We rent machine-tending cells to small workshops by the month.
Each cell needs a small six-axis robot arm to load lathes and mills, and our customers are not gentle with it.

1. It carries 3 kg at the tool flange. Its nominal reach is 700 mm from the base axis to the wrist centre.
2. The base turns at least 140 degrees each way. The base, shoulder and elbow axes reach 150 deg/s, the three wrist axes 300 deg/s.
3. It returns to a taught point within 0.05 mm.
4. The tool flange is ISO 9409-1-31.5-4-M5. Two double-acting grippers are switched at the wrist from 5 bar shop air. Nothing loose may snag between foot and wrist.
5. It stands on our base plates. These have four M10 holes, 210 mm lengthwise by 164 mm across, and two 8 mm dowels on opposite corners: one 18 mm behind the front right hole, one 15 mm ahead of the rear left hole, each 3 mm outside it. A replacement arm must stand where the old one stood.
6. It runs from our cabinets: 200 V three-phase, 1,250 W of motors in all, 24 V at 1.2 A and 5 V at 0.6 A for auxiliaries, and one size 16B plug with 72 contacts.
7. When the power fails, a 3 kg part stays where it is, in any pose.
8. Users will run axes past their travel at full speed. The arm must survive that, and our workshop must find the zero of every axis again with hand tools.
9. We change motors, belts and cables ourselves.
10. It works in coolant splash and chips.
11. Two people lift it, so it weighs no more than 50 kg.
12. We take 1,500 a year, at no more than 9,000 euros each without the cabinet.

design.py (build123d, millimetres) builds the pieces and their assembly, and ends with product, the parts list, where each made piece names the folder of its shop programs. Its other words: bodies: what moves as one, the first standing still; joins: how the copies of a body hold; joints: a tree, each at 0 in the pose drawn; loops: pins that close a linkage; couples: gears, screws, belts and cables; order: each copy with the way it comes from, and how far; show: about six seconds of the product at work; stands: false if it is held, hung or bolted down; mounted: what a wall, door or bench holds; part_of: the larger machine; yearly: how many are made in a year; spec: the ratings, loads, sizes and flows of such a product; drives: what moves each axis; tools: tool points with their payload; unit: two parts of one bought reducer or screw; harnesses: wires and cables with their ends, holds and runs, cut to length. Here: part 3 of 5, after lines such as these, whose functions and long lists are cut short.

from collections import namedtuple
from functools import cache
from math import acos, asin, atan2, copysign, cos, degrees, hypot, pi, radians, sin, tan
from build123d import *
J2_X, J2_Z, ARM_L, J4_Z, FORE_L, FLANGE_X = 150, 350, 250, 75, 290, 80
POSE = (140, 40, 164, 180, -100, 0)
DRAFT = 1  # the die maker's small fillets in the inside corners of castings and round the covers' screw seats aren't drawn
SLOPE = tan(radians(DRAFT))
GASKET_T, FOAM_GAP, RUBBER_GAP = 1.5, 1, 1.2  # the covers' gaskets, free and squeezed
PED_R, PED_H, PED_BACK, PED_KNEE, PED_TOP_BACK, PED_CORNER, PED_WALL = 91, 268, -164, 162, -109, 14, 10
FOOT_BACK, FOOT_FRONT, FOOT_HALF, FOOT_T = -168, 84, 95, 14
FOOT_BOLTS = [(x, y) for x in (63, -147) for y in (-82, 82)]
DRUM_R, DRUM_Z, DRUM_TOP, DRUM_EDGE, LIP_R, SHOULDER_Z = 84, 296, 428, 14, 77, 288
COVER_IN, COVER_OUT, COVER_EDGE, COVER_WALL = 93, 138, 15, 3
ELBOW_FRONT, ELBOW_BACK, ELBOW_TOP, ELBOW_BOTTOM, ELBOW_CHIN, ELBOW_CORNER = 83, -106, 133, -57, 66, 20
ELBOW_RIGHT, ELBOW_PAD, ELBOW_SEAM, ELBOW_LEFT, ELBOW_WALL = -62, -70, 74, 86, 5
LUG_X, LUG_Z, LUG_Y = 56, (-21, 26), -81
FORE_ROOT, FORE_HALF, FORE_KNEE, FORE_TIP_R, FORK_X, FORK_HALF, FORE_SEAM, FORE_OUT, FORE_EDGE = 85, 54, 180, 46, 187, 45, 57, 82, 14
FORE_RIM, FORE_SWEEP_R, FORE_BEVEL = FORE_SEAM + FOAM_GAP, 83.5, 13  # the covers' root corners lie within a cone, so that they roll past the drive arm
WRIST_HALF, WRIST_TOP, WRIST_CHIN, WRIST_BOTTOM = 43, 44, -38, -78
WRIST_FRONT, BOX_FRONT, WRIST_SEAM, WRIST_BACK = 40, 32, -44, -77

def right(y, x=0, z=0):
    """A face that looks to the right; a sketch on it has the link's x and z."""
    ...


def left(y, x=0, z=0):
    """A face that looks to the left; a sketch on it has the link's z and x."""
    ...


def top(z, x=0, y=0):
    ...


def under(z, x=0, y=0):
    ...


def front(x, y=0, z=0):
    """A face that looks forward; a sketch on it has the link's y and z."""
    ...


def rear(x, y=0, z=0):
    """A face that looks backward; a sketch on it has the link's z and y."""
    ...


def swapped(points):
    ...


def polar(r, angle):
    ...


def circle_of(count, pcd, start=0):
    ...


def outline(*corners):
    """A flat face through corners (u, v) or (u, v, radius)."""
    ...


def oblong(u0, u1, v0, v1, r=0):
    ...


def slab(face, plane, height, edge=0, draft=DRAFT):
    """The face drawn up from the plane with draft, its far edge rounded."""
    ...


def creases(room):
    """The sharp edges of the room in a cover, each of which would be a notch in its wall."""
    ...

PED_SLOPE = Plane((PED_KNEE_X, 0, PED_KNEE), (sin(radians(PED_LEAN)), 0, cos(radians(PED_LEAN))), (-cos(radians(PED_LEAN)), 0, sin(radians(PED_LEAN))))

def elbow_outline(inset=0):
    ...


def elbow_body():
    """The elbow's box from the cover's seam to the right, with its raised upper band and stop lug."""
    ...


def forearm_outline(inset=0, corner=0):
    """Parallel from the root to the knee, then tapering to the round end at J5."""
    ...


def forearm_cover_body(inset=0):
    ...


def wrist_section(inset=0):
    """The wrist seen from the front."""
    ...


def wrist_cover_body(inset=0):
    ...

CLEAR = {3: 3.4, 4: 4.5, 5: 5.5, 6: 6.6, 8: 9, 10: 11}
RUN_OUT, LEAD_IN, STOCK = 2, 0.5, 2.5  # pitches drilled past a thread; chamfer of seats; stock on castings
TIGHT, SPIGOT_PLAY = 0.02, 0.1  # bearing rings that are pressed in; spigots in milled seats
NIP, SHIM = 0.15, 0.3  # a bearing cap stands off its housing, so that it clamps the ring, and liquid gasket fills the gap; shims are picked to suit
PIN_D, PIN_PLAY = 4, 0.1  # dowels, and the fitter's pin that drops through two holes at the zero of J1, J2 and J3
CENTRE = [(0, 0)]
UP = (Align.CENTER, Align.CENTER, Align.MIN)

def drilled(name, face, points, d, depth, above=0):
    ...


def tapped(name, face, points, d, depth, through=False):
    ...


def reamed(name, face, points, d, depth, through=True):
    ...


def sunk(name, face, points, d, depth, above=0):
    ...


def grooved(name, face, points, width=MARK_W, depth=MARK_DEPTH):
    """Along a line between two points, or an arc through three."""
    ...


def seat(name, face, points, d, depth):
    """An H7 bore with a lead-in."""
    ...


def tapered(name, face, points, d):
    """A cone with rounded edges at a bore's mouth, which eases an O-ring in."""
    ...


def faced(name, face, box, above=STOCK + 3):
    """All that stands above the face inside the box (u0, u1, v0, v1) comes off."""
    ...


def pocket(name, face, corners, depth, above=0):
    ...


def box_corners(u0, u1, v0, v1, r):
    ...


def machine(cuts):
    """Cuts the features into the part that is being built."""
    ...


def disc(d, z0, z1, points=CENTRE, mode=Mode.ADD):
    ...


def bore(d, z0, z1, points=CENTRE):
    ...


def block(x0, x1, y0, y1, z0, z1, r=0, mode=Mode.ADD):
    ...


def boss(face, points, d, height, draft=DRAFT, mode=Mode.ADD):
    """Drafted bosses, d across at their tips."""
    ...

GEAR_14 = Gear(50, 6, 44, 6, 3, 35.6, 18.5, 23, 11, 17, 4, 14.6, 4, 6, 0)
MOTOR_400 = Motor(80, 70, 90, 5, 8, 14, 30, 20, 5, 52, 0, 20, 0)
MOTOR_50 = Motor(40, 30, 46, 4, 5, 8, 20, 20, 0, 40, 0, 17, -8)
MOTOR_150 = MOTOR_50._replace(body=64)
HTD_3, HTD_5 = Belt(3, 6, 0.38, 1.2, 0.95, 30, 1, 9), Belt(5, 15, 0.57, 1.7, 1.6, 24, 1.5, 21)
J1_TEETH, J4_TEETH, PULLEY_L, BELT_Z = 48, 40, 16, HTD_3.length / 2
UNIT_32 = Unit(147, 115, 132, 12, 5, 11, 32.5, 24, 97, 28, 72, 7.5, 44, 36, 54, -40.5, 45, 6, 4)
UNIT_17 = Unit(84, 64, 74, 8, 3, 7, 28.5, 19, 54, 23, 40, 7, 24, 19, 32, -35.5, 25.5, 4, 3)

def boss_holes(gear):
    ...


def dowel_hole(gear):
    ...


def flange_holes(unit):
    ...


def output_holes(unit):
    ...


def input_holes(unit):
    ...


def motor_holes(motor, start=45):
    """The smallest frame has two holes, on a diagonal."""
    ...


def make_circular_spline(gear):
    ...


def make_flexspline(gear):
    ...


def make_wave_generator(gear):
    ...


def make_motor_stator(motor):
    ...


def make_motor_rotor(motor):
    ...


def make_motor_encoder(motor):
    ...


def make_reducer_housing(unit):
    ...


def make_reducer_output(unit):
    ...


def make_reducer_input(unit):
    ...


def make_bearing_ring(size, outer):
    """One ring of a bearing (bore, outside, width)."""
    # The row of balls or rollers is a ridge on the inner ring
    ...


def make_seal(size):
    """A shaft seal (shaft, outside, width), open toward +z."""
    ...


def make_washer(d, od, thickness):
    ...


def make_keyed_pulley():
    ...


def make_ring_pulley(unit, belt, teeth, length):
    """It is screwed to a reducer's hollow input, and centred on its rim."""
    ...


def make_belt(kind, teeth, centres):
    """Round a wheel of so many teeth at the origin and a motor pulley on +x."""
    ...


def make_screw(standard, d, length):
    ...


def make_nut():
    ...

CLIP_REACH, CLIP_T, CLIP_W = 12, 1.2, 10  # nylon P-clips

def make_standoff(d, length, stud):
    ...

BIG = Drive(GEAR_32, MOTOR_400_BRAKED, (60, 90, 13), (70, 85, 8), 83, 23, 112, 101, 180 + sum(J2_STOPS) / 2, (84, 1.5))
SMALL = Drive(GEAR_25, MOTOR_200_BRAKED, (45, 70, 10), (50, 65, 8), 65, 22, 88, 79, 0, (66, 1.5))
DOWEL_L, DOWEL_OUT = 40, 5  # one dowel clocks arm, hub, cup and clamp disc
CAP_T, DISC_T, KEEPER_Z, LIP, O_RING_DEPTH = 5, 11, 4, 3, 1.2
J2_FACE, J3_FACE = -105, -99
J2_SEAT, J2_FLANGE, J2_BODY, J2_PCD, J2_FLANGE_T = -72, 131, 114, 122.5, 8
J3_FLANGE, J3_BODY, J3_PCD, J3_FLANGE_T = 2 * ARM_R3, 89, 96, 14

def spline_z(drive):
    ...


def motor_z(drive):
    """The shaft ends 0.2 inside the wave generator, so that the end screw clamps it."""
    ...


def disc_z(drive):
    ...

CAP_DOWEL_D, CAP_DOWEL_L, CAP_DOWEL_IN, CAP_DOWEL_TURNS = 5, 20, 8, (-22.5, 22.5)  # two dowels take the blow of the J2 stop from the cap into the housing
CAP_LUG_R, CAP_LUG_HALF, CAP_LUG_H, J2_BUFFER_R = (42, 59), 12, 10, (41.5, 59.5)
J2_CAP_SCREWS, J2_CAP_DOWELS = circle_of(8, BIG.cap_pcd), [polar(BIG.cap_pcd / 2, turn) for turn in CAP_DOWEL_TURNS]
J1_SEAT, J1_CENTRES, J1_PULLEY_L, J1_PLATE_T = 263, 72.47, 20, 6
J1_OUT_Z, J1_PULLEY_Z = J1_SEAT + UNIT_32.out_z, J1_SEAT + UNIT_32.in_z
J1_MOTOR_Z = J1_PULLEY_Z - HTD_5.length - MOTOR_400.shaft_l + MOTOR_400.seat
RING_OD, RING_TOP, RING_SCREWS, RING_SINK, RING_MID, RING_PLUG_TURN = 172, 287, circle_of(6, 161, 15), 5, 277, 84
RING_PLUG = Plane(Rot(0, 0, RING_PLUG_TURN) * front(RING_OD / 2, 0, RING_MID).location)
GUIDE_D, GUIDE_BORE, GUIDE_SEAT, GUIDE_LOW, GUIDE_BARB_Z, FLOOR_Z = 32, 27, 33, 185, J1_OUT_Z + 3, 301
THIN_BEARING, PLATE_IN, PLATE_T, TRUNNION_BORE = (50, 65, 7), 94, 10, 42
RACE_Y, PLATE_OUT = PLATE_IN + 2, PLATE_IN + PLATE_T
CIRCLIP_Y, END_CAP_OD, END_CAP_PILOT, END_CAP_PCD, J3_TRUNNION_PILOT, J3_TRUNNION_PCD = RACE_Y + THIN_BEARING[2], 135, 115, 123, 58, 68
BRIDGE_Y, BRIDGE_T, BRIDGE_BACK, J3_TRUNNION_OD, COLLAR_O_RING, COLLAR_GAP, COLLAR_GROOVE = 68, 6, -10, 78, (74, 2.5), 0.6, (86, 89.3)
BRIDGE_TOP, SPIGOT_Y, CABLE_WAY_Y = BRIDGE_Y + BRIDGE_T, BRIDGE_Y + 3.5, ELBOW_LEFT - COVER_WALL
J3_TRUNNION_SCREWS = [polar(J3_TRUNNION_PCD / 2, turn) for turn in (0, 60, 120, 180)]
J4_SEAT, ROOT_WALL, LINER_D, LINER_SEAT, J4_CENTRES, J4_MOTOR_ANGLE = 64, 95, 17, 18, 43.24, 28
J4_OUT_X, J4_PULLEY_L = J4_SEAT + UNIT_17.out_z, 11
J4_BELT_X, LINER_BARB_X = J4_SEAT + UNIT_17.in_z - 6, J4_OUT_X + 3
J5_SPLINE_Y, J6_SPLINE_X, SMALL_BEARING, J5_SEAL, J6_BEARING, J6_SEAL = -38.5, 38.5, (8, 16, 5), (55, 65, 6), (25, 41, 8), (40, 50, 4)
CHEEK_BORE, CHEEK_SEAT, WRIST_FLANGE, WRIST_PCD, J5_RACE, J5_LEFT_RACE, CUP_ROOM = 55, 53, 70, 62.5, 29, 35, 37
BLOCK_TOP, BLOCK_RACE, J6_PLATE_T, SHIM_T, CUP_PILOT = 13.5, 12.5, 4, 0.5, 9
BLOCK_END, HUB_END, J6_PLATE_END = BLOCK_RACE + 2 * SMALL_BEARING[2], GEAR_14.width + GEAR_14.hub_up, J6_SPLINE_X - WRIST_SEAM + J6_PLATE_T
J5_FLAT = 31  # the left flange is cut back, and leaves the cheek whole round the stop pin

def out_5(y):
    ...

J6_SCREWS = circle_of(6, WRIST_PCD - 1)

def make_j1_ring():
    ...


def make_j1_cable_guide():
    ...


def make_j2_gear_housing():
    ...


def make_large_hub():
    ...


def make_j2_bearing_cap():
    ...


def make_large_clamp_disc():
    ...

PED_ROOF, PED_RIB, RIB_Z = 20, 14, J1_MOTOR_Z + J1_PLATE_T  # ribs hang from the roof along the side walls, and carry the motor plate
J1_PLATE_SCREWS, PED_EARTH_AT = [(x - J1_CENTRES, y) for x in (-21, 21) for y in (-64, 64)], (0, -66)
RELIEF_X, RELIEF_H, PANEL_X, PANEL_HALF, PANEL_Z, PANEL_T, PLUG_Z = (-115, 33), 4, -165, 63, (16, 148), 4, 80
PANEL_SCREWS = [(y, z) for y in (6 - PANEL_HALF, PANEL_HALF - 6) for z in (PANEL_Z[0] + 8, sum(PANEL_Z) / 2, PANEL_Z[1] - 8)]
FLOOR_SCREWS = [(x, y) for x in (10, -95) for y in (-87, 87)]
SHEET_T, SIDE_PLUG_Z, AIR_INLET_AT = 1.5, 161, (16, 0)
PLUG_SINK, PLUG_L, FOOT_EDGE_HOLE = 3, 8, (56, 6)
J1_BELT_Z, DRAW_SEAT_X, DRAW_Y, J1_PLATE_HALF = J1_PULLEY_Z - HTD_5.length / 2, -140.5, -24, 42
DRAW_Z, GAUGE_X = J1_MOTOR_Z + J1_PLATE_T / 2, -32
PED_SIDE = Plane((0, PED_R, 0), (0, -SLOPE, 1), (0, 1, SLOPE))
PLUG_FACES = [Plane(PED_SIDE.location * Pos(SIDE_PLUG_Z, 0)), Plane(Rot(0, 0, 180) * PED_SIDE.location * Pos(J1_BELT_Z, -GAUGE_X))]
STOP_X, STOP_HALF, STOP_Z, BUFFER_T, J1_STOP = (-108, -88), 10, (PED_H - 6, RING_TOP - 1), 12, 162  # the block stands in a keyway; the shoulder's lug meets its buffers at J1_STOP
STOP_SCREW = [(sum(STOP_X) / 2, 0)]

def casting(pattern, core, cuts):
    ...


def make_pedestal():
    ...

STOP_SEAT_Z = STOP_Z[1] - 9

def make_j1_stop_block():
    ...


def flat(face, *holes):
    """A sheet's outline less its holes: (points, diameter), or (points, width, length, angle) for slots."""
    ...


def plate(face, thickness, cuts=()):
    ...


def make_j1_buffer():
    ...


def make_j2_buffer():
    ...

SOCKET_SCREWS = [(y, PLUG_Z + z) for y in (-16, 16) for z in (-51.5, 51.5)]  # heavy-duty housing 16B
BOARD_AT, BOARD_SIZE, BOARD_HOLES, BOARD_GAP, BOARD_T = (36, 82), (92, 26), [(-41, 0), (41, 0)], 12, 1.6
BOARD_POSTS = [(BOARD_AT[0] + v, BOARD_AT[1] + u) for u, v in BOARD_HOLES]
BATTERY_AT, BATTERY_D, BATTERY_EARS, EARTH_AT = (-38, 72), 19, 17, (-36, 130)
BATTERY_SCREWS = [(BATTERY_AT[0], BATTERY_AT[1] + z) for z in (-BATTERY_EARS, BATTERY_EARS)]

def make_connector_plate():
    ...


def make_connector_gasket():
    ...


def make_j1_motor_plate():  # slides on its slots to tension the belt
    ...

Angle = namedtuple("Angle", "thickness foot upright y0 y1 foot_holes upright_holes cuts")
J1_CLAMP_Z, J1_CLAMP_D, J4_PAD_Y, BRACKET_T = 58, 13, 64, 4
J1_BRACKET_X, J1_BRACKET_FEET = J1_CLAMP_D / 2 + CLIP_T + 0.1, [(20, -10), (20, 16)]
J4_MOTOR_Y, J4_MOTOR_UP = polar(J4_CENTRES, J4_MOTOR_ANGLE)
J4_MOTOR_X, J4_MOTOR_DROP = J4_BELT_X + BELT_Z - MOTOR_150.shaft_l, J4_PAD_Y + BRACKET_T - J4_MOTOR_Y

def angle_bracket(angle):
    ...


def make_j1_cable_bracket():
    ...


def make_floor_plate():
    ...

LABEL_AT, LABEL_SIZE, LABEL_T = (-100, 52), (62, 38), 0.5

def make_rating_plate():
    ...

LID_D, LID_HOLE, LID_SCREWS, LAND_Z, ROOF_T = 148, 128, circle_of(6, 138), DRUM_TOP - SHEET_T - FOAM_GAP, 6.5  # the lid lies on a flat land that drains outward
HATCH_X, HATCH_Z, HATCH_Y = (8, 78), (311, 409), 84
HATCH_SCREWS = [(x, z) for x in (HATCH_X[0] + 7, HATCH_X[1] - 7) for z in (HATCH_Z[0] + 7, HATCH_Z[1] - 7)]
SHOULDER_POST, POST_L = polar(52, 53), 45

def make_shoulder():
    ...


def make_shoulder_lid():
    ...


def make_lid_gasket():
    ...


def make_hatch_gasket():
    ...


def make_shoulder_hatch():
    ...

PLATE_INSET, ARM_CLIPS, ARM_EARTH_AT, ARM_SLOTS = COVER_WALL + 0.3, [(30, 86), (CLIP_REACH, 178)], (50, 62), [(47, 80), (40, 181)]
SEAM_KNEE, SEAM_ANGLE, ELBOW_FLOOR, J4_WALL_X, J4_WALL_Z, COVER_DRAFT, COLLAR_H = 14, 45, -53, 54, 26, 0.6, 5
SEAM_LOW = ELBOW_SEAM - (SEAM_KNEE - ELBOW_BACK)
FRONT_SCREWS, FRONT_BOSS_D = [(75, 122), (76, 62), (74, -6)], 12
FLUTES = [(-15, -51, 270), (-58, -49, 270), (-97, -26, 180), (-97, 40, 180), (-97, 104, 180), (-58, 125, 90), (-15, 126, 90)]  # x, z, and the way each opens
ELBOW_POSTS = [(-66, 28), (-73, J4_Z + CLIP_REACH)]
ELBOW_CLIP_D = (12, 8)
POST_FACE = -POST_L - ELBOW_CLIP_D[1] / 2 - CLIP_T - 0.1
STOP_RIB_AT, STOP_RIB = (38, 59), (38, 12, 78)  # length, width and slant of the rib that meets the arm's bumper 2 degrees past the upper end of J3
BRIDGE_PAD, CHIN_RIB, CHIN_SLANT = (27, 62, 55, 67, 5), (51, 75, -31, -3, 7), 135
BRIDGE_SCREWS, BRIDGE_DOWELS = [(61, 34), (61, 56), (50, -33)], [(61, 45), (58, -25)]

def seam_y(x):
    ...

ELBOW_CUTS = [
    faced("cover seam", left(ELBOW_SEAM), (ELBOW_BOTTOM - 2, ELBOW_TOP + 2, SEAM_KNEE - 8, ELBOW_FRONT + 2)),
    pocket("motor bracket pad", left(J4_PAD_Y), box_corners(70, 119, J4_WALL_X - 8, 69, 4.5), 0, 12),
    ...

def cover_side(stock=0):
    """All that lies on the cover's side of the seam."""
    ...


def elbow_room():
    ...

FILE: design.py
@cache
def elbow_pattern():
    with BuildPart() as pattern:
        add(elbow_body())
        extrude(right(ELBOW_SEAM) * elbow_outline(), -STOCK)
        boss(right(ELBOW_RIGHT + 5), CENTRE, J3_FLANGE, 5 + STOCK, 3)
        with BuildSketch(right(ELBOW_PAD + 1, *STOP_RIB_AT)):
            SlotOverall(*STOP_RIB)
        extrude(amount=ELBOW_PAD - LUG_Y, taper=10)
    return pattern.part


def make_elbow_housing():
    with BuildPart() as housing:
        add(elbow_pattern())
        add(elbow_room(), mode=Mode.SUBTRACT)
        add(cover_side(STOCK), mode=Mode.SUBTRACT)
        machine(ELBOW_CUTS)
    return housing.part


BRIDGE_CUTS = [seat("trunnion", top(BRIDGE_T), CENTRE, J3_TRUNNION_PILOT, BRIDGE_TOP - SPIGOT_Y + 0.2), reamed("dowels", top(BRIDGE_T), swapped(BRIDGE_DOWELS), PIN_D + TIGHT, BRIDGE_T),
               drilled("trunnion screws", top(BRIDGE_T), J3_TRUNNION_SCREWS, CLEAR[4], BRIDGE_T), drilled("screws", top(BRIDGE_T), swapped(BRIDGE_SCREWS), CLEAR[5], BRIDGE_T)]


def j3_bridge_flat():
    half, (_, high, _, ahead, _) = J3_TRUNNION_OD / 2 + 1, BRIDGE_PAD
    shape = outline((-half, BRIDGE_BACK, 3), (-half, 50, 6), (-25, 65, 6), (high, ahead, 5), (high, 48, 5), (half, 26, 12), (half, BRIDGE_BACK, 3))
    return flat(shape, (CENTRE, J3_TRUNNION_PILOT - 3))


def make_j3_bridge():
    return plate(j3_bridge_flat(), BRIDGE_T, BRIDGE_CUTS)


@cache
def elbow_cover_body(inset=0):
    """Flush with the housing along the seam, and drafted the other way; the screws lie in long flutes."""
    base, rise = SEAM_LOW - 4, ELBOW_SEAM - SEAM_LOW + 4
    wide, slim = rise * tan(radians(COVER_DRAFT)) - inset, rise * SLOPE + inset
    shape = outline((ELBOW_BACK + slim, ELBOW_BOTTOM + slim, ELBOW_CORNER - slim), (SEAM_KNEE, ELBOW_BOTTOM - wide, 60), (ELBOW_FRONT + wide, ELBOW_BOTTOM - wide, ELBOW_CHIN + wide),
                    (ELBOW_FRONT + wide, ELBOW_TOP + wide, 12 + wide), (SEAM_KNEE, ELBOW_TOP + wide, 60), (ELBOW_BACK + slim, ELBOW_TOP - slim, ELBOW_CORNER - slim))
    with BuildPart() as body:
        add(slab(shape, right(base), base - ELBOW_LEFT + inset, 7 - inset, COVER_DRAFT))
        for x, z, way in FLUTES:
            start = base - 1 if inset else seam_y(x) + 8
            with BuildSketch(left(start, x, z)):
                with PolarLocations(10, 1, 90 - way):
                    SlotCenterToCenter(20, 8.4 + 1.6 * inset)
            with BuildSketch(left(ELBOW_LEFT + 1, x, z)):
                with PolarLocations(10, 1, 90 - way):
                    SlotCenterToCenter(20, 8.4 + 1.6 * inset + 2 * (ELBOW_LEFT + 1 - start) * tan(radians(COVER_DRAFT)))
            loft(ruled=True, mode=Mode.SUBTRACT)
        if inset:
            add(cover_side(-1), mode=Mode.INTERSECT)
            with BuildSketch(mode=Mode.PRIVATE) as corner:  # the upper boss fills its corner
                with PolarLocations(10, 1, 45):
                    SlotCenterToCenter(20, FRONT_BOSS_D)
            add(slab(corner.face(), left(ELBOW_SEAM - 2, *FRONT_SCREWS[0]), ELBOW_LEFT - ELBOW_SEAM + 2, draft=-DRAFT), mode=Mode.SUBTRACT)
            boss(right(ELBOW_LEFT), FRONT_SCREWS[1:], FRONT_BOSS_D, ELBOW_LEFT - ELBOW_SEAM + 2, mode=Mode.SUBTRACT)
            fillet([edge for edge in creases(body.part) if edge.center().Y > seam_y(edge.center().X)], inset / 2)
        else:
            boss(right(ELBOW_LEFT + 1), FRONT_SCREWS, 8, ELBOW_LEFT - ELBOW_SEAM - 3, mode=Mode.SUBTRACT)
            boss(left(ELBOW_LEFT), CENTRE, J3_TRUNNION_OD + 2 * COVER_WALL, COLLAR_H)
    return body.part


SPIGOT_D = 8.2  # the cover stands on these round its screws, which sets the squeeze of its gasket


@cache
def elbow_cover_shell():
    with BuildPart() as shell:
        add(elbow_cover_body())
        add(elbow_cover_body(COVER_WALL), mode=Mode.SUBTRACT)
    return shell.part


def make_elbow_gasket():
    with BuildPart() as bead:
        add(elbow_cover_shell())
        add(cover_side(), mode=Mode.INTERSECT)
        add(cover_side(GASKET_T), mode=Mode.SUBTRACT)
        for x, z, *_ in FLUTES + FRONT_SCREWS:
            with Locations(left(seam_y(x), x, z)):
                Cylinder(SPIGOT_D / 2 + 0.3, 24, mode=Mode.SUBTRACT)
    return bead.part


def make_elbow_cover():
    with BuildPart() as cover:
        add(elbow_cover_shell())
        add(cover_side(FOAM_GAP), mode=Mode.INTERSECT)
        boss(right(ELBOW_SEAM + 2), FRONT_SCREWS, SPIGOT_D, 2)
        for x, z, _ in FLUTES:
            boss(right(seam_y(x) + 7), [(x, z)], SPIGOT_D, 12)
            boss(left(seam_y(x) - 5), [(z, x)], CLEAR[4], 13, COVER_DRAFT, Mode.SUBTRACT)
        boss(left(CABLE_WAY_Y), CENTRE, J3_TRUNNION_OD + COLLAR_GAP, COVER_WALL + COLLAR_H, COVER_DRAFT, Mode.SUBTRACT)
        boss(left(CABLE_WAY_Y), CENTRE, J3_TRUNNION_OD + COLLAR_GAP, 2, 20, Mode.SUBTRACT)  # lead-in for the O-ring
        machine([drilled("front screws", left(ELBOW_SEAM + 4), swapped(FRONT_SCREWS), CLEAR[4], 4)])
    return cover.part


# Forearm
FORE_SCREWS = [(x, side * z) for x, z in ((92, 47), (178, 48), (255, 43)) for side in (-1, 1)] + [(FORE_L + FORE_TIP_R - 5.5, 0)]
FORE_COVER_WALL, FORE_BOSS_H, FORE_WALL, WINDOW_HALF, ACCESS_D = 2.5, 5, 7, 36, 48
J5_CENTRES, J5_PLATE_T, FORE_POST, FORE_POST_L, ROOT_STOCK = 133.5, 4, (206, 12), 12, 1.5
J5_MOTOR_X = FORE_L - J5_CENTRES
J5_PLATE_SCREWS = [(J5_MOTOR_X - 6, z) for z in (-42, 42)]
J5_PIN_R, J5_PIN_D, J5_PIN_L, PULLER_THREAD, J5_STOP = 38.5, 6, 20, (4, 6), 123  # a hardened pin in the left cheek runs in a groove of the wrist, and meets a buffer at each end
# A bracket reaches in through the left window, and clamps the harness where the twist of J4 ends: past the J5 motor's tail, and above its encoder plug
J4_CLAMP_AT, J4_CLAMP_RISE = (153, 43), 16
J4_CLAMP_Z = J4_CLAMP_RISE + ELBOW_CLIP_D[1] / 2 + CLIP_T + 0.1
J4_CLAMP_SCREWS = [(J4_CLAMP_AT[0] + x, WINDOW_HALF + 6) for x in (-6, 6)]
J4_CLAMP = Angle(BRACKET_T, 26, 25, -11, 11, [], [],
                 [drilled("foot screws", top(BRACKET_T), [(z - J4_CLAMP_Z, J4_CLAMP_AT[0] - x) for x, z in J4_CLAMP_SCREWS], CLEAR[4], BRACKET_T),
                  tapped("clip screw", rear(0), [(FORE_SEAM + BRACKET_T - J4_CLAMP_AT[1], 0)], 4, BRACKET_T, True)])
FLANGE_ROOM = (WRIST_FLANGE + 1) / 2
FORE_BOX = (FORE_ROOT - 4, FORE_L + FORE_TIP_R + 2, -FORE_HALF - 2, FORE_HALF + 2)
FOREARM_CUTS = [
    faced("right cover face", right(-FORE_SEAM), FORE_BOX),
    sunk("right flange", right(-FORE_SEAM, FORE_L), CENTRE, WRIST_FLANGE + 1, FORE_SEAM - CHEEK_SEAT),
    seat("right cheek", right(-CHEEK_SEAT, FORE_L), CENTRE, CHEEK_BORE, 10),
    tapped("J5 flange screws", right(-CHEEK_SEAT, FORE_L), circle_of(6, WRIST_PCD, 30), 3, 9, True),
    tapped("right cover screws", right(-FORE_SEAM), FORE_SCREWS, 3, 7),
    tapped("motor plate screws", right(-FORE_SEAM), J5_PLATE_SCREWS, 4, 10, True),
    faced("left cover face", left(FORE_SEAM), FORE_BOX[2:] + FORE_BOX[:2]),
    pocket("left flange", left(FORE_SEAM, FORE_L), [(-FLANGE_ROOM, -J5_FLAT - 0.5, 19), (FLANGE_ROOM, -J5_FLAT - 0.5, 19), (FLANGE_ROOM, FLANGE_ROOM, 35), (-FLANGE_ROOM, FLANGE_ROOM, 35)], FORE_SEAM - CHEEK_SEAT),
    seat("left cheek", left(CHEEK_SEAT, FORE_L), CENTRE, CHEEK_BORE, 10),
    tapped("trunnion screws", left(CHEEK_SEAT, FORE_L), circle_of(4, WRIST_PCD, 45), 3, 9, True),
    tapped("left cover screws", left(FORE_SEAM), swapped(FORE_SCREWS), 3, 7),
    tapped("clip post", left(FORE_SEAM, *FORE_POST), CENTRE, 4, 8),
    tapped("cable bracket screws", left(FORE_SEAM), swapped(J4_CLAMP_SCREWS), 4, 10, True),
    reamed("J5 stop pin", left(FORE_SEAM, FORE_L - J5_PIN_R), CENTRE, J5_PIN_D - TIGHT, FORE_SEAM - FORK_HALF),
    faced("root", rear(FORE_ROOT), (-60, 60, -62, 62)),
    seat("J4 output", rear(FORE_ROOT), CENTRE, UNIT_17.out_d, J4_OUT_X - FORE_ROOT),
    sunk("room for the barb", rear(J4_OUT_X), CENTRE, LINER_SEAT + 4, LINER_BARB_X - J4_OUT_X),
    reamed("cable liner", rear(LINER_BARB_X), CENTRE, LINER_SEAT, 7),
    drilled("J4 output screws", rear(J4_OUT_X), output_holes(UNIT_17), CLEAR[UNIT_17.screw], 10),
    grooved("J4 zero mark", rear(FORE_ROOT, 0, -FORE_HALF), [(4, 0), (-1, 0)], depth=2),
    sunk("seat for the J4 screws and the liner", front(ROOT_WALL), CENTRE, ACCESS_D - 1.5, 0, ROOT_STOCK),
    grooved("J5 zero mark", front(FORE_L + FORE_TIP_R), [(FORK_HALF - 1, 0), (FORK_HALF + 6, 0)]),
]

@cache
def forearm_pattern():
    """Parted on the plane of J4 and J5."""
    wide, tip = FORE_SEAM + STOCK, FORE_L + FORE_TIP_R + 10
    plan = outline((FORE_ROOT - STOCK, -wide), (tip, -wide), (tip, -FORK_HALF), (FORK_X, -FORK_HALF, 5), (FORK_X, FORK_HALF, 5), (tip, FORK_HALF), (tip, wide), (FORE_ROOT - STOCK, wide))
    with BuildPart() as pattern:
        for side in (1, -1):
            add(slab(plan, top(0), side * (FORE_HALF + 2)))
        with BuildSketch(right(0)):
            add(forearm_outline())
            add(oblong(FORE_ROOT - 10, FORE_ROOT + 10, -FORE_HALF, FORE_HALF))
        extrude(amount=wide + 2, both=True, mode=Mode.INTERSECT)
    return pattern.part


@cache
def forearm_prints():
    """The two side windows, and the hole in the fork's root through which the J4 screws are driven."""
    x0, x1, lean = ROOT_WALL + 6, FORK_X - FORE_WALL - 2, WINDOW_HALF * 2 * SLOPE
    with BuildPart() as prints:
        extrude(right(0) * outline((x0, 0), (x0 + lean, -WINDOW_HALF, 8), (x1 - lean, -WINDOW_HALF, 8), (x1, 0), (x1 - lean, WINDOW_HALF, 8), (x0 + lean, WINDOW_HALF, 8)), FORE_SEAM + 25, both=True)
        with Locations(front(FORK_X - 15)):
            Cylinder(ACCESS_D / 2, 35, align=UP)
    return prints.part


@cache
def forearm_core():
    with BuildPart() as core:
        block(ROOT_WALL + ROOT_STOCK, FORK_X - FORE_WALL, 10 - FORE_SEAM, FORE_SEAM - 10, FORE_WALL - FORE_HALF, FORE_HALF - FORE_WALL)
        fillet(core.edges(), 5)
        add(forearm_prints())
    return core.part


def make_forearm():
    return casting(forearm_pattern(), forearm_core(), FOREARM_CUTS)


def make_j4_cable_bracket():
    return angle_bracket(J4_CLAMP)


def forearm_flutes(width, y):
    """Cuts a flute over each cover screw, open toward the rim."""
    for x, z in FORE_SCREWS:
        with BuildSketch(mode=Mode.PRIVATE) as flute:
            with PolarLocations(10, 1, copysign(90, z) if z else 0):
                SlotCenterToCenter(20, width)
        add(slab(flute.face(), right(-y, x, z), FORE_OUT + 1 - y, draft=-DRAFT), mode=Mode.SUBTRACT)


@cache
def forearm_cover_outside():
    with BuildPart() as outside:
        add(forearm_cover_body())
        forearm_flutes(6.4, FORE_RIM + FORE_BOSS_H)
    return outside.part


@cache
def forearm_cover_room():
    with BuildPart() as room:
        add(forearm_cover_body(FORE_COVER_WALL))
        forearm_flutes(10, FORE_RIM - 1)
        fillet([edge for edge in creases(room.part) if edge.center().Y < -FORE_RIM - 1], FORE_COVER_WALL / 2)
    return room.part


@cache
def make_forearm_cover():
    return casting(forearm_cover_outside(), forearm_cover_room(), [drilled("screws", right(-FORE_RIM - FORE_BOSS_H), FORE_SCREWS, CLEAR[3], FORE_BOSS_H)])


def rim_gasket(outside, inside, screws):
    """A band between two outlines, widened round its M3 screws."""
    return flat(outside - flat(inside, (screws, 9.6)), (screws, CLEAR[3]))


def forearm_gasket_flat():
    return rim_gasket(forearm_outline(), forearm_outline(4), FORE_SCREWS)


@cache
def make_forearm_gasket():
    return plate(forearm_gasket_flat(), GASKET_T)


J5_PLATE_CUTS = [tapped("motor screws", top(J5_PLATE_T, J5_MOTOR_X), motor_holes(MOTOR_50, 135), 4, J5_PLATE_T, True)]


def j5_motor_plate_flat():
    x = J5_MOTOR_X
    shape = outline((x - 23, -26, 4), (x - 15, -48, 4), (x + 3, -48, 4), (x + 23, -23, 4), (x + 23, 23, 4), (x + 3, 48, 4), (x - 15, 48, 4), (x - 23, 26, 4))
    return flat(shape, ([(x, 0)], MOTOR_50.pilot + 0.3), (J5_PLATE_SCREWS, CLEAR[4], 8.5, 0))


def make_j5_motor_plate():  # slides on its slots to tension the belt
    return plate(j5_motor_plate_flat(), J5_PLATE_T, J5_PLATE_CUTS)


# Wrist
J6_CENTRES, WRIST_ROOM_X = 51, BOX_FRONT - 4
AIR_PORTS = [(y, z) for y in (-12, 16) for z in (-49, -64)]
WRIST_COVER_SCREWS, WRIST_SCREW_X = [(side * y, z) for y, z in ((28, 38.5), (38, -47.5)) for side in (-1, 1)], WRIST_SEAM + 24  # driven from the front
J6_PLATE_SCREWS, WRIST_POST, WRIST_POST_L, WRIST_CLIP_D = [(-22, 21), (-27, -22), (-27, -62)], (16.5, 13.5), 35, 6.5
# A tab of the motor plate carries a post out through the J5 trunnion, and the harness winds round it like a clock spring
TAB_Y, TAB_W, TAB_END, LOOP_POST_Z, LOOP_POST_L = 32, 12, 6, -6, 25
J5_BUFFER_D, J5_BUFFER_T, J5_BUFFER_R = 14, 8, 41.8
J5_GROOVE_END = J5_STOP + degrees(acos((J5_PIN_R ** 2 + J5_BUFFER_R ** 2 - (J5_PIN_D + J5_BUFFER_D) ** 2 / 4) / (2 * J5_PIN_R * J5_BUFFER_R)))
J5_BUFFERS = [polar(J5_BUFFER_R, side * J5_GROOVE_END - 90) for side in (-1, 1)]
WRIST_CUTS = [
    pocket("room for motor, valves and cables", rear(WRIST_SEAM), [(-73, -22, 8.5), (-29, -22, 8.5), (-29, -12, 1), (27, -12, 8.5), (27, 33, 8.5), (-73, 33, 8.5)], WRIST_ROOM_X - WRIST_SEAM),
    pocket("room for the motor's flange to slide", rear(WRIST_SEAM), box_corners(-73, -58, -22, -7, 3.2), MOTOR_50.flange + 1),
    tapped("motor plate screws", rear(WRIST_SEAM), swapped(J6_PLATE_SCREWS), 4, 9.5),
    drilled("cover screws", rear(WRIST_SEAM), swapped(WRIST_COVER_SCREWS), CLEAR[3], WRIST_SCREW_X - WRIST_SEAM),
    sunk("cover screw heads", front(WRIST_FRONT), WRIST_COVER_SCREWS, 6.2, WRIST_FRONT - WRIST_SCREW_X),
    pocket("chin", front(BOX_FRONT), box_corners(-56, 56, WRIST_BOTTOM - 12, WRIST_CHIN, 11), 0, WRIST_FRONT - BOX_FRONT),
    seat("J6 gear housing", front(WRIST_FRONT), CENTRE, 54, 11),
    sunk("room for the input block", front(WRIST_FRONT - 11), CENTRE, 52, 8),
    tapped("J6 screws", front(WRIST_FRONT), swapped(J6_SCREWS), 3, 7),
    drilled("air ports", front(BOX_FRONT), AIR_PORTS, CLEAR[5], BOX_FRONT - WRIST_ROOM_X),
    seat("J5 bearing and seal", right(-WRIST_HALF), CENTRE, THIN_BEARING[1] - TIGHT / 2, WRIST_HALF - J5_RACE),
    sunk("inner ring relief", right(-J5_RACE), CENTRE, THIN_BEARING[1] - 6, 1),
    sunk("room for the cup", right(1 - J5_RACE), CENTRE, CUP_ROOM + 1, J5_RACE - 1 + J5_SPLINE_Y + GEAR_14.cup),
    reamed("cup pilot", right(J5_SPLINE_Y + GEAR_14.cup), CENTRE, CUP_PILOT, 8),
    tapered("lead-in for the pilot's O-ring", right(J5_SPLINE_Y + GEAR_14.cup), CENTRE, CUP_PILOT),
    tapped("cup screws", right(J5_SPLINE_Y + GEAR_14.cup), boss_holes(GEAR_14), GEAR_14.boss_screw, 8, True),
    seat("left bearing", left(WRIST_HALF), CENTRE, THIN_BEARING[1] - TIGHT / 2, WRIST_HALF - J5_LEFT_RACE),
    sunk("inner ring relief", left(J5_LEFT_RACE), CENTRE, THIN_BEARING[1] - 6, 1),
    sunk("cable way", left(J5_LEFT_RACE - 1), CENTRE, TRUNNION_BORE + 4, 6),
    *[grooved("J5 stop", left(WRIST_HALF), [polar(J5_PIN_R + play, turn - 90) for turn in (-J5_GROOVE_END, 0, J5_GROOVE_END)], J5_PIN_D, 7) for play in (-0.5, 0.5)],
    sunk("J5 buffers", left(WRIST_HALF), J5_BUFFERS, J5_BUFFER_D + 0.5, J5_BUFFER_T),
    grooved("J5 zero mark", front(WRIST_FRONT), [(WRIST_HALF - 6, 0), (WRIST_HALF + 1, 0)]),
]


def make_wrist_body():
    with BuildPart() as wrist:
        extrude(front(WRIST_SEAM) * wrist_section(), WRIST_FRONT - WRIST_SEAM)
        machine(WRIST_CUTS)
    return wrist.part


def j5_buffer_flat():
    return Face(Wire.make_circle(J5_BUFFER_D / 2))


@cache
def make_j5_buffer():
    return plate(j5_buffer_flat(), J5_BUFFER_T)


@cache
def wrist_cover_room():
    with BuildPart() as room:
        add(wrist_cover_body(FORE_COVER_WALL))
        boss(front(WRIST_BACK), WRIST_COVER_SCREWS, 6.2, WRIST_SEAM - WRIST_BACK + 1, mode=Mode.SUBTRACT)
        for pair, depth in ((WRIST_COVER_SCREWS[:2], 10), (WRIST_COVER_SCREWS[2:], 27)):
            boss(rear(WRIST_SEAM), swapped(pair), 2.4 - depth * SLOPE, depth, DRAFT / 2)
    return room.part


def make_wrist_cover():
    return casting(wrist_cover_body(), wrist_cover_room(), [])


def wrist_gasket_flat():
    return rim_gasket(wrist_section(), wrist_section(3.5), WRIST_COVER_SCREWS)


def make_wrist_gasket():
    return plate(wrist_gasket_flat(), GASKET_T)


J6_PLATE_CUTS = [tapped("motor screws", top(J6_PLATE_T, 0, -J6_CENTRES), motor_holes(MOTOR_50, 135), 4, J6_PLATE_T, True), tapped("clip post", top(J6_PLATE_T), [WRIST_POST], 4, J6_PLATE_T, True),
                 tapped("loop post", front(TAB_Y), [(LOOP_POST_Z, J6_PLATE_T - WRIST_SEAM)], 4, J6_PLATE_T, True)]
TAB_ROOT, TAB_H = 23, TAB_END - WRIST_SEAM + J6_PLATE_T


def j6_motor_plate_flat():
    shape = outline((-33, -72, 4), (TAB_ROOT, -72, 4), (TAB_ROOT, 19, 5), (-16, 29, 4), (-29, 29, 4), (-33, -4, 4))
    return flat(shape, ([(0, -J6_CENTRES)], MOTOR_50.pilot + 0.3), (J6_PLATE_SCREWS, CLEAR[4], 7.5, 90), (CENTRE, 26))


def make_j6_motor_plate():  # slides on its slots to tension the belt, and is clamped from the cover's side
    t = J6_PLATE_T
    with BuildPart() as part:
        add(plate(j6_motor_plate_flat(), t))
        extrude(right(LOOP_POST_Z) * outline((TAB_ROOT, 0), (TAB_Y, 0, 2 * t), (TAB_Y, TAB_H), (TAB_Y - t, TAB_H), (TAB_Y - t, t, t), (TAB_ROOT, t)), TAB_W / 2, both=True)
        machine(J6_PLATE_CUTS)
    return part.part


# Fittings, as bought. The connector's z points out of the pedestal and its x upward.
HOOD_HALF, HOOD_W, HOOD_Z, HOOD_END, GLAND_Z, GLAND_END, LINK_CABLE_D, INSERT_BACK = 47, 21.5, 25, 103, 118, 150, 20, -10
LATCH_STUD, LATCH_PIVOT, STUD_H = (31, 19), (26, 38), 0.6
VALVE_HEAD, VALVE_INLET, HOSE_D = (7, 21, 6, 14, -20, -11), (-15.5, 11), 3
CELL_D, CELL_L, HOLDER_FLANGE, HOLDER_NECK, HOLDER_DEPTH, HOLDER_THREAD, CONTACT_D, CONTACT_T = 14.5, 50.5, 2, 6, 56, 16, 8, 1  # size AA, under a screw cap outside the pedestal


def hexagon(across, z0, z1):
    with BuildSketch(top(z0), mode=Mode.PRIVATE) as nut:
        RegularPolygon(across / 2, 6, major_radius=False)
        Circle(0.56 * across, mode=Mode.INTERSECT)
    extrude(nut.sketch, z1 - z0)


def make_socket():
    with BuildPart() as socket:
        block(-57.5, 57.5, -HOOD_W - 1, HOOD_W + 1, 0, 4, 4)
        block(-HOOD_HALF, HOOD_HALF, -HOOD_W, HOOD_W, 0, HOOD_Z - 3, 4)
        block(-42, 42, -17, 17, INSERT_BACK, HOOD_Z + 10, 3)
        with Locations(*[right(0, side * LATCH_STUD[0], LATCH_STUD[1]) for side in (-1, 1)]):
            Cylinder(2.5, 2 * (HOOD_W + STUD_H))
        bore(CLEAR[4], 0, 4, [(z - PLUG_Z, y) for y, z in SOCKET_SCREWS])
    return socket.part


def make_socket_gasket():
    with BuildPart() as gasket:
        block(-HOOD_HALF, HOOD_HALF, -HOOD_W, HOOD_W, HOOD_Z - 3, HOOD_Z + 0.5, 4)
        block(-42, 42, -17, 17, 0, HOOD_Z + 1, 3, Mode.SUBTRACT)
    return gasket.part


def make_plug_hood():
    side_view = outline((-HOOD_HALF, HOOD_Z), (HOOD_HALF, HOOD_Z), (HOOD_HALF, 54, 15), (33, HOOD_END, 5), (-33, HOOD_END, 5), (-HOOD_HALF, 54, 15))
    with BuildPart() as hood:
        extrude(right(0) * side_view, HOOD_W, both=True)
        fillet([e for e in hood.edges() if abs(e.center().Y) > 20 and e.center().Z > HOOD_Z + 1], 4)
        for z, half in ((66, 33), (75, 31), (84, 29), (93, 27)):  # grip ribs
            extrude(right(0) * oblong(-half, half, z - 2, z + 2, 1.5), HOOD_W + 1.5, both=True)
        disc(36, HOOD_END, GLAND_Z)
        block(-42, 42, -17, 17, HOOD_Z, HOOD_Z + 10, 3, Mode.SUBTRACT)
        block(-30, 30, -17, 17, HOOD_Z + 30, HOOD_END - 4, 3, Mode.SUBTRACT)
        bore(LINK_CABLE_D + 4, HOOD_END - 5, GLAND_Z)
    return hood.part


@cache
def make_plug_latch():
    cheek = outline((20, 17, 4), (34, 12, 5), (47, 22, 4), (56, 29), (56, 35), (47, 39, 4), (24, 46, 5), (17, 36, 4))
    with BuildPart() as latch:
        extrude(right(0) * cheek, HOOD_W + 2, both=True)
        block(0, 53, -HOOD_W, HOOD_W, 0, 60, mode=Mode.SUBTRACT)
        block(53, 70, -16, 16, 32, 34, 3)  # thumb lever
        with Locations(*[face(side * (HOOD_W + 2), x, z) for face, side in ((right, -1), (left, 1)) for x, z in (LATCH_STUD, LATCH_PIVOT)]):
            Cylinder(4, 2, align=UP)
        with Locations(right(0, *LATCH_STUD)):
            Cylinder(2.55, 2 * (HOOD_W + STUD_H), mode=Mode.SUBTRACT)
    return latch.part


def make_plug_gland():
    with BuildPart() as gland:
        disc(35, GLAND_Z, GLAND_END)
        fillet(gland.edges().sort_by(Axis.Z)[-1], 4)
        hexagon(40, GLAND_Z, GLAND_Z + 7)
        hexagon(40, GLAND_Z + 14, GLAND_END - 6)
        bore(LINK_CABLE_D + 1, GLAND_END - 1, GLAND_END)
    return gland.part


def make_air_inlet():
    with BuildPart() as inlet:
        disc(10, -PED_WALL, 42)
        disc(8, -PED_WALL - 6, 0)
        hexagon(14, 0, 11)
        hexagon(13, 18, 27)
        with Locations(rear(0, 0, 37)):
            Cylinder(4.5, 14, align=UP)
            Cylinder(3.5, 28, align=UP)
            Cylinder(2, 28, align=UP, mode=Mode.SUBTRACT)
        bore(HOSE_D, -PED_WALL - 6, 39.5)
    return inlet.part


@cache
def make_side_plug():
    with BuildPart() as plug:
        disc(12, -PLUG_L, 0)
        chamfer(plug.edges().filter_by(GeomType.CIRCLE), 0.6)
        with BuildSketch():
            RegularPolygon(3, 6, major_radius=False)
        extrude(amount=-4, mode=Mode.SUBTRACT)
    return plug.part


def make_battery_holder():
    with BuildPart() as holder:
        disc(BATTERY_D, -HOLDER_DEPTH, HOLDER_NECK)
        block(-BATTERY_EARS - 5, BATTERY_EARS + 5, -12, 12, 0, HOLDER_FLANGE, 8)
        bore(CELL_D + 0.3, -CELL_L, 0)
        bore(CONTACT_D, -CELL_L - CONTACT_T, -CELL_L)
        bore(HOLDER_THREAD, 0, HOLDER_NECK)
        bore(CLEAR[3], 0, HOLDER_FLANGE, [(-BATTERY_EARS, 0), (BATTERY_EARS, 0)])
    return holder.part


def make_battery():
    with BuildPart() as cell:
        disc(CELL_D, -CELL_L, -1)
        disc(5, -1, 0)
    return cell.part


def make_battery_contact():  # a sprung disc, drawn pressed flat
    with BuildPart() as contact:
        disc(CONTACT_D, 0, CONTACT_T)
    return contact.part


def make_battery_cap():
    with BuildPart() as cap:
        disc(BATTERY_D + 2, HOLDER_NECK, HOLDER_NECK + 4)
        chamfer(cap.edges().sort_by(Axis.Z)[-1], 1)
        disc(HOLDER_THREAD, CONTACT_T, HOLDER_NECK)
        block(-7, 7, -1, 1, HOLDER_NECK + 2, HOLDER_NECK + 4, mode=Mode.SUBTRACT)
    return cap.part


def make_encoder_board():
    return plate(flat(oblong(-BOARD_SIZE[0] / 2, BOARD_SIZE[0] / 2, -BOARD_SIZE[1] / 2, BOARD_SIZE[1] / 2), (BOARD_HOLES, 3.2)), BOARD_T)


def make_valve_block():
    with BuildPart() as valves:
        block(15, WRIST_ROOM_X, -19, 29, -70, -40)
        for z in (-64, -52):
            block(-24, 15, 22, 32, z, z + 11)
        block(15, *VALVE_HEAD[1:4], -40, VALVE_HEAD[4])
        block(*VALVE_HEAD)
        machine([sunk("outlets", front(WRIST_ROOM_X), AIR_PORTS, 5, 7), sunk("inlet", left(VALVE_HEAD[3]), [VALVE_INLET], HOSE_D, 6)])
    return valves.part


@cache
def make_air_outlet():
    with BuildPart() as fitting:
        disc(5, -9, 0)
        disc(9, 0, 20)
        hexagon(10, 0, 8)
        bore(2.5, -9, 20)
        bore(4, 8, 20)
    return fitting.part


def make_bumper():  # the urethane jacket and its steel core are one piece
    with BuildPart() as bush:
        disc(18, 0, 12)
        chamfer(bush.edges().sort_by(Axis.Z)[-1], 1)
        bore(6.4, 0, 12)
        bore(11, 6, 12)
    return bush.part


def make_access_plug():
    with BuildPart() as plug:
        disc(ACCESS_D + 6, 0, 1.5)
        disc(ACCESS_D, -FORE_WALL, 0)
        boss(under(-FORE_WALL), CENTRE, ACCESS_D - 0.7, 2, 20)  # barb
        bore(ACCESS_D - 3, -FORE_WALL - 2, 0)
    return plug.part


@cache
def make_circlip():
    with BuildPart() as clip:
        disc(55, 0, 2, [(-0.8, 0)])
        block(23, 29, -7, 7, 0, 2, 2)
        bore(47, 0, 2)
        block(0, 40, -1.5, 1.5, 0, 2, mode=Mode.SUBTRACT)
        bore(2.5, 0, 2, [(26, -4), (26, 4)])
    return clip.part


@cache
def make_dowel(length, d=PIN_D):
    with BuildPart() as pin:
        disc(d, 0, length)
        chamfer(pin.edges().filter_by(GeomType.CIRCLE), 0.4)
    return pin.part


def make_pull_dowel():  # ISO 8735
    with BuildPart() as pin:
        add(make_dowel(J5_PIN_L, J5_PIN_D))
        machine([tapped("puller", under(0), CENTRE, *PULLER_THREAD)])
    return pin.part


# Where the links stand
BASE = Rot(0, 0, 180)
SHOULDER = BASE * Rot(0, 0, POSE[0])
ARM = SHOULDER * Pos(J2_X, 0, J2_Z) * Rot(0, POSE[1], 0)
ELBOW = ARM * Pos(0, 0, ARM_L) * Rot(0, -POSE[2], 0)
FOREARM = ELBOW * Pos(0, 0, J4_Z) * Rot(POSE[3], 0, 0)
WRIST = FOREARM * Pos(FORE_L, 0, 0) * Rot(0, -POSE[4], 0)
TOOL = WRIST * Rot(POSE[5], 0, 0)


def on(link, face, turn=0):
    return link * face.location * Rot(0, 0, turn)


def up(z):
    return Pos(0, 0, z)


def spread(place, points, piece):
    return [place * Pos(*p) * piece for p in points]


# Each drive has one frame on its housing's link and one on its output's
J1, J1_OUT = BASE * up(J1_SEAT), SHOULDER * up(J1_SEAT)
J2, J2_OUT = on(SHOULDER, left(J2_FACE, J2_X, J2_Z)), on(ARM, left(J2_FACE))
J3, J3_OUT = on(ELBOW, left(J3_FACE)), on(ARM, left(J3_FACE, 0, ARM_L))
J4, J4_OUT = on(ELBOW, front(J4_SEAT, 0, J4_Z)), on(FOREARM, front(J4_SEAT))
J5, J5_OUT = on(FOREARM, right(J5_SPLINE_Y, FORE_L)), on(WRIST, right(J5_SPLINE_Y))
J6, J6_OUT = on(WRIST, rear(J6_SPLINE_X)), on(TOOL, rear(J6_SPLINE_X))
M1, M2, M3 = on(BASE, under(J1_MOTOR_Z, -J1_CENTRES), -90), on(J2, top(motor_z(BIG)), -90), on(J3, top(motor_z(SMALL)), -90)
M4 = on(ELBOW, rear(J4_MOTOR_X, J4_MOTOR_Y, J4_Z + J4_MOTOR_UP), 180)
M5 = on(FOREARM, left(-FORE_SEAM, J5_MOTOR_X), -90)
M6 = on(WRIST, front(WRIST_SEAM, 0, -J6_CENTRES), 90)
M4_BRACKET = on(ELBOW, right(J4_PAD_Y + BRACKET_T, J4_MOTOR_X, J4_Z + J4_MOTOR_UP))
PULLEYS = [M4 * up(-MOTOR_150.shaft_l), on(M5, under(out_5(FORE_SEAM) - BLOCK_END - SHIM_T)), J5 * up(BLOCK_END + SHIM_T), on(M6, under(-J6_PLATE_T - SHIM_T)), J6 * up(J6_PLATE_END + SHIM_T)]
J2_STOP = J2 * Rot(0, 0, BIG.cap_turn)
PANEL_IN, PANEL_OUT = on(BASE, front(PANEL_X - RUBBER_GAP)), on(BASE, rear(PANEL_X - RUBBER_GAP - PANEL_T))
CONNECTOR, HOLDER, BOARD = PANEL_OUT * Pos(PLUG_Z, 0), PANEL_OUT * Pos(*BATTERY_AT[::-1]), on(PANEL_IN, top(BOARD_GAP, *BOARD_AT), 90)
AIR_INLET = on(BASE, PED_SLOPE) * Pos(*AIR_INLET_AT)
LABEL = on(BASE, PED_SIDE) * Pos(*LABEL_AT[::-1])
EARTH_POINTS = [PANEL_IN * Pos(*EARTH_AT), on(BASE, under(RIB_Z, *PED_EARTH_AT), 180), on(ARM, left(PLATE_OUT, *ARM_EARTH_AT))]  # the wire leaves along x
CLIPS = [  # the harness is clamped on both sides of each joint: place and bundle
    (on(BASE, rear(J1_BRACKET_X, CLIP_REACH, J1_CLAMP_Z), -90), J1_CLAMP_D),
    (on(SHOULDER, top(FLOOR_Z + POST_L, *SHOULDER_POST), -50), J1_CLAMP_D),
    *[(on(ARM, left(PLATE_OUT, *at), -90), ELBOW_CLIP_D[0]) for at in ARM_CLIPS],
    (on(ELBOW, left(POST_FACE + POST_L, *ELBOW_POSTS[0]), -90), ELBOW_CLIP_D[0]),
    (on(ELBOW, left(POST_FACE + POST_L, *ELBOW_POSTS[1]), 180), ELBOW_CLIP_D[1]),
    (on(FOREARM, under(J4_CLAMP_Z, *J4_CLAMP_AT), 190), ELBOW_CLIP_D[1]),
    (on(FOREARM, left(FORE_SEAM + FORE_POST_L, *FORE_POST), 45), WRIST_CLIP_D),
    (on(WRIST, left(TAB_Y + LOOP_POST_L, 0, LOOP_POST_Z), 180), WRIST_CLIP_D),
    (on(WRIST, front(WRIST_SEAM + WRIST_POST_L, *WRIST_POST), -45), WRIST_CLIP_D),
]


if __name__ == "__main__":
    assembly = Compound(children=[
        BASE * make_pedestal(),  # Pedestal-1
        *spread(BASE * up(FOOT_T), FOOT_BOLTS, make_washer(10.5, 20, 2)),  # Foot washer
        *spread(BASE * up(FOOT_T + 2), FOOT_BOLTS, make_screw("ISO4017", 10, FOOT_T + 2)),  # Foot bolt
        LABEL * make_rating_plate(),  # Rating plate-1
        *[on(BASE, face) * up(-PLUG_SINK) * make_side_plug() for face in PLUG_FACES],  # Side plug
        AIR_INLET * make_air_inlet(),  # Air inlet-1
        BASE * make_j1_stop_block(),  # J1 stop block-1
        BASE * Pos(*STOP_SCREW[0], STOP_SEAT_Z) * make_screw("ISO4762", 8, 30),  # Stop block screw-1
        *[on(BASE, right(y, 0, PED_H)) * make_j1_buffer() for y in (-STOP_HALF, STOP_HALF + BUFFER_T)],  # J1 buffer
        BASE * up(RELIEF_H - SHEET_T) * make_floor_plate(),  # Floor plate-1
        *spread(on(BASE, under(RELIEF_H - SHEET_T)), FLOOR_SCREWS, make_screw("ISO7380", 4, 8)),  # Floor plate screw
        BASE * Pos(J1_BRACKET_X, 0, RELIEF_H) * make_j1_cable_bracket(),  # J1 cable bracket-1
        *spread(on(BASE, under(RELIEF_H - SHEET_T, J1_BRACKET_X)), [(x, -y) for x, y in J1_BRACKET_FEET], make_screw("ISO7380", 4, 6)),  # Cable bracket screw
        on(BASE, rear(PANEL_X)) * make_connector_gasket(),  # Connector gasket-1
        PANEL_IN * up(-PANEL_T) * make_connector_plate(),  # Connector plate-1
        *spread(PANEL_OUT, swapped(PANEL_SCREWS), make_screw("ISO7380", 4, 10)),  # Connector plate screw
        CONNECTOR * make_socket(),  # Socket-1
        CONNECTOR * make_socket_gasket(),  # Socket gasket-1
        *spread(PANEL_OUT * up(4), swapped(SOCKET_SCREWS), make_screw("ISO4762", 4, 8)),  # Socket screw
        CONNECTOR * make_plug_hood(),  # Plug hood-1
        *[CONNECTOR * Rot(0, 0, turn) * make_plug_latch() for turn in (0, 180)],  # Plug latch
        CONNECTOR * make_plug_gland(),  # Plug gland-1
        *spread(PANEL_IN, BOARD_POSTS, make_standoff(3, BOARD_GAP, 0)),  # Board standoff
        *spread(PANEL_OUT, swapped(BOARD_POSTS), make_screw("ISO7380", 3, 8)),  # Standoff screw
        BOARD * make_encoder_board(),  # Encoder board-1
        *spread(BOARD * up(BOARD_T), BOARD_HOLES, make_screw("ISO7380", 3, 6)),  # Board screw
        HOLDER * make_battery_holder(),  # Battery holder-1
        HOLDER * up(-CELL_L - CONTACT_T) * make_battery_contact(),  # Holder contact-1
        HOLDER * make_battery(),  # Battery-1
        HOLDER * make_battery_contact(),  # Cap contact-1
        HOLDER * make_battery_cap(),  # Battery cap-1
        *spread(PANEL_OUT * up(HOLDER_FLANGE), swapped(BATTERY_SCREWS), make_screw("ISO7380", 3, 6)),  # Battery screw
        EARTH_POINTS[0] * make_washer(4.3, 8, 0.8),  # Earth washer-1
        EARTH_POINTS[0] * up(0.8) * make_screw("ISO7380", 4, 5),  # Earth screw-1
        EARTH_POINTS[1] * make_washer(4.3, 8, 0.8),  # Earth washer-2
        EARTH_POINTS[1] * up(0.8) * make_screw("ISO7380", 4, 8),  # Frame earth screw-1
        EARTH_POINTS[2] * make_washer(4.3, 8, 0.8),  # Earth washer-3
        EARTH_POINTS[2] * up(0.8) * make_nut(),  # Earth nut-1
        J1 * make_reducer_housing(UNIT_32),  # J1 reducer housing-1
        J1_OUT * make_reducer_output(UNIT_32),  # J1 reducer output-1
        J1 * make_reducer_input(UNIT_32),  # J1 reducer input-1
        *spread(J1 * up(UNIT_32.flange), flange_holes(UNIT_32), make_screw("ISO4762", 5, 25)),  # J1 flange screw
        BASE * up(J1_PULLEY_Z) * make_ring_pulley(UNIT_32, HTD_5, J1_TEETH, J1_PULLEY_L),  # J1 pulley-1
        *spread(on(BASE, under(J1_PULLEY_Z - J1_PULLEY_L)), input_holes(UNIT_32), make_screw("ISO4762", 4, 25)),  # J1 pulley screw
        BASE * make_j1_ring(),  # J1 ring-1

        *spread(BASE * up(RING_TOP - RING_SINK), RING_SCREWS, make_screw("ISO4762", 4, 25)),  # J1 ring screw
        on(BASE, RING_PLUG) * make_screw("ISO4026", 6, 8),  # J1 ring plug-1
        SHOULDER * make_shoulder(),  # Shoulder-1
        *spread(SHOULDER * up(FLOOR_Z), output_holes(UNIT_32), make_screw("ISO4762", 5, 16)),  # Shoulder bolt
        SHOULDER * make_j1_cable_guide(),  # J1 cable guide-1
        SHOULDER * up(LAND_Z) * make_lid_gasket(),  # Lid gasket-1
        SHOULDER * up(DRUM_TOP - SHEET_T) * make_shoulder_lid(),  # Shoulder lid-1
        *spread(SHOULDER * up(DRUM_TOP), LID_SCREWS, make_screw("ISO7380", 3, 8)),  # Lid screw
        on(SHOULDER, right(HATCH_Y + GASKET_T)) * make_hatch_gasket(),  # Hatch gasket-1
        on(SHOULDER, left(HATCH_Y + FOAM_GAP)) * make_shoulder_hatch(),  # Shoulder hatch-1
        *spread(on(SHOULDER, left(HATCH_Y + FOAM_GAP + SHEET_T)), swapped(HATCH_SCREWS), make_screw("ISO7380", 4, 8)),  # Hatch screw
        BASE * up(J1_MOTOR_Z) * make_j1_motor_plate(),  # J1 motor plate-1
        *spread(on(BASE, under(J1_MOTOR_Z)), J1_PLATE_SCREWS, make_washer(6.4, 12, 1.6)),  # J1 plate washer
        *spread(on(BASE, under(J1_MOTOR_Z - 1.6)), J1_PLATE_SCREWS, make_screw("ISO4762", 6, 20)),  # J1 plate screw
        on(BASE, rear(DRAW_SEAT_X, DRAW_Y, DRAW_Z)) * make_screw("ISO4762", 3, 35),  # J1 draw screw-1
        M1 * make_motor_stator(MOTOR_400),  # J1 motor stator-1
        M1 * make_motor_rotor(MOTOR_400),  # J1 motor rotor-1
        M1 * make_motor_encoder(MOTOR_400),  # J1 motor encoder-1
        *spread(M1 * up(MOTOR_400.flange), motor_holes(MOTOR_400), make_screw("ISO4762", 5, 14)),  # J1 motor screw
        M1 * up(J1_MOTOR_Z - J1_PULLEY_Z) * make_keyed_pulley(),  # J1 motor pulley-1
        BASE * Pos(-J1_CENTRES, 0, J1_PULLEY_Z) * make_washer(4.3, 20, 1.5),  # J1 shaft washer-1
        BASE * Pos(-J1_CENTRES, 0, J1_PULLEY_Z + 1.5) * make_screw("ISO4762", 4, 10),  # J1 shaft screw-1
        on(BASE, top(J1_PULLEY_Z - HTD_5.length / 2), 180) * make_belt(HTD_5, J1_TEETH, J1_CENTRES),  # J1 belt-1
        J2 * make_j2_gear_housing(),  # J2 gear housing-1
        *spread(on(J2, under(J2_SEAT - J2_FACE - J2_FLANGE_T)), circle_of(8, J2_PCD, 22.5), make_screw("ISO4762", 5, 16)),  # J2 flange screw
        J2 * make_bearing_ring(BIG.bearing, False),  # J2 bearing inner ring-1
        J2 * make_bearing_ring(BIG.bearing, True),  # J2 bearing outer ring-1
        J2 * up(BIG.bearing[2]) * make_washer(BIG.bearing[0] + 0.1, 75, SHIM),  # J2 shim-1
        J2_STOP * make_j2_bearing_cap(),  # J2 bearing cap-1
        *spread(on(J2_STOP, under(-CAP_T)), J2_CAP_SCREWS[:1], make_screw("ISO4762", 4, 12)),  # J2 cap screw
        *spread(on(J2_STOP, under(-CAP_T)), J2_CAP_SCREWS[1:], make_screw("ISO10642", 4, 12)),  # J2 flush screw
        *spread(J2_STOP * up(CAP_DOWEL_IN - CAP_DOWEL_L), J2_CAP_DOWELS, make_dowel(CAP_DOWEL_L, CAP_DOWEL_D)),  # J2 cap dowel
        *[on(J2_STOP, face) * make_j2_buffer() for face in (top(-CAP_T - CAP_LUG_H), under(-CAP_T))],  # J2 buffer
        J2 * up(BIG.bearing[2] + 1) * make_seal(BIG.seal),  # J2 seal-1
        J2_OUT * make_large_hub(),  # Large hub-1
        J2_OUT * Pos(*dowel_hole(BIG.gear)[0], -DOWEL_OUT) * make_dowel(DOWEL_L),  # Hub dowel-1
        J2 * up(spline_z(BIG)) * make_circular_spline(BIG.gear),  # J2 circular spline-1
        J2_OUT * up(spline_z(BIG)) * make_flexspline(BIG.gear),  # J2 flexspline-1
        M2 * up(-0.2 - BIG.motor.shaft_l) * make_wave_generator(BIG.gear),  # J2 wave generator-1
        J2_OUT * up(disc_z(BIG)) * make_large_clamp_disc(),  # Large clamp disc-1
        J2_OUT * up(disc_z(BIG) + KEEPER_Z) * make_screw("ISO4762", 5, 16),  # J2 keeper screw-1
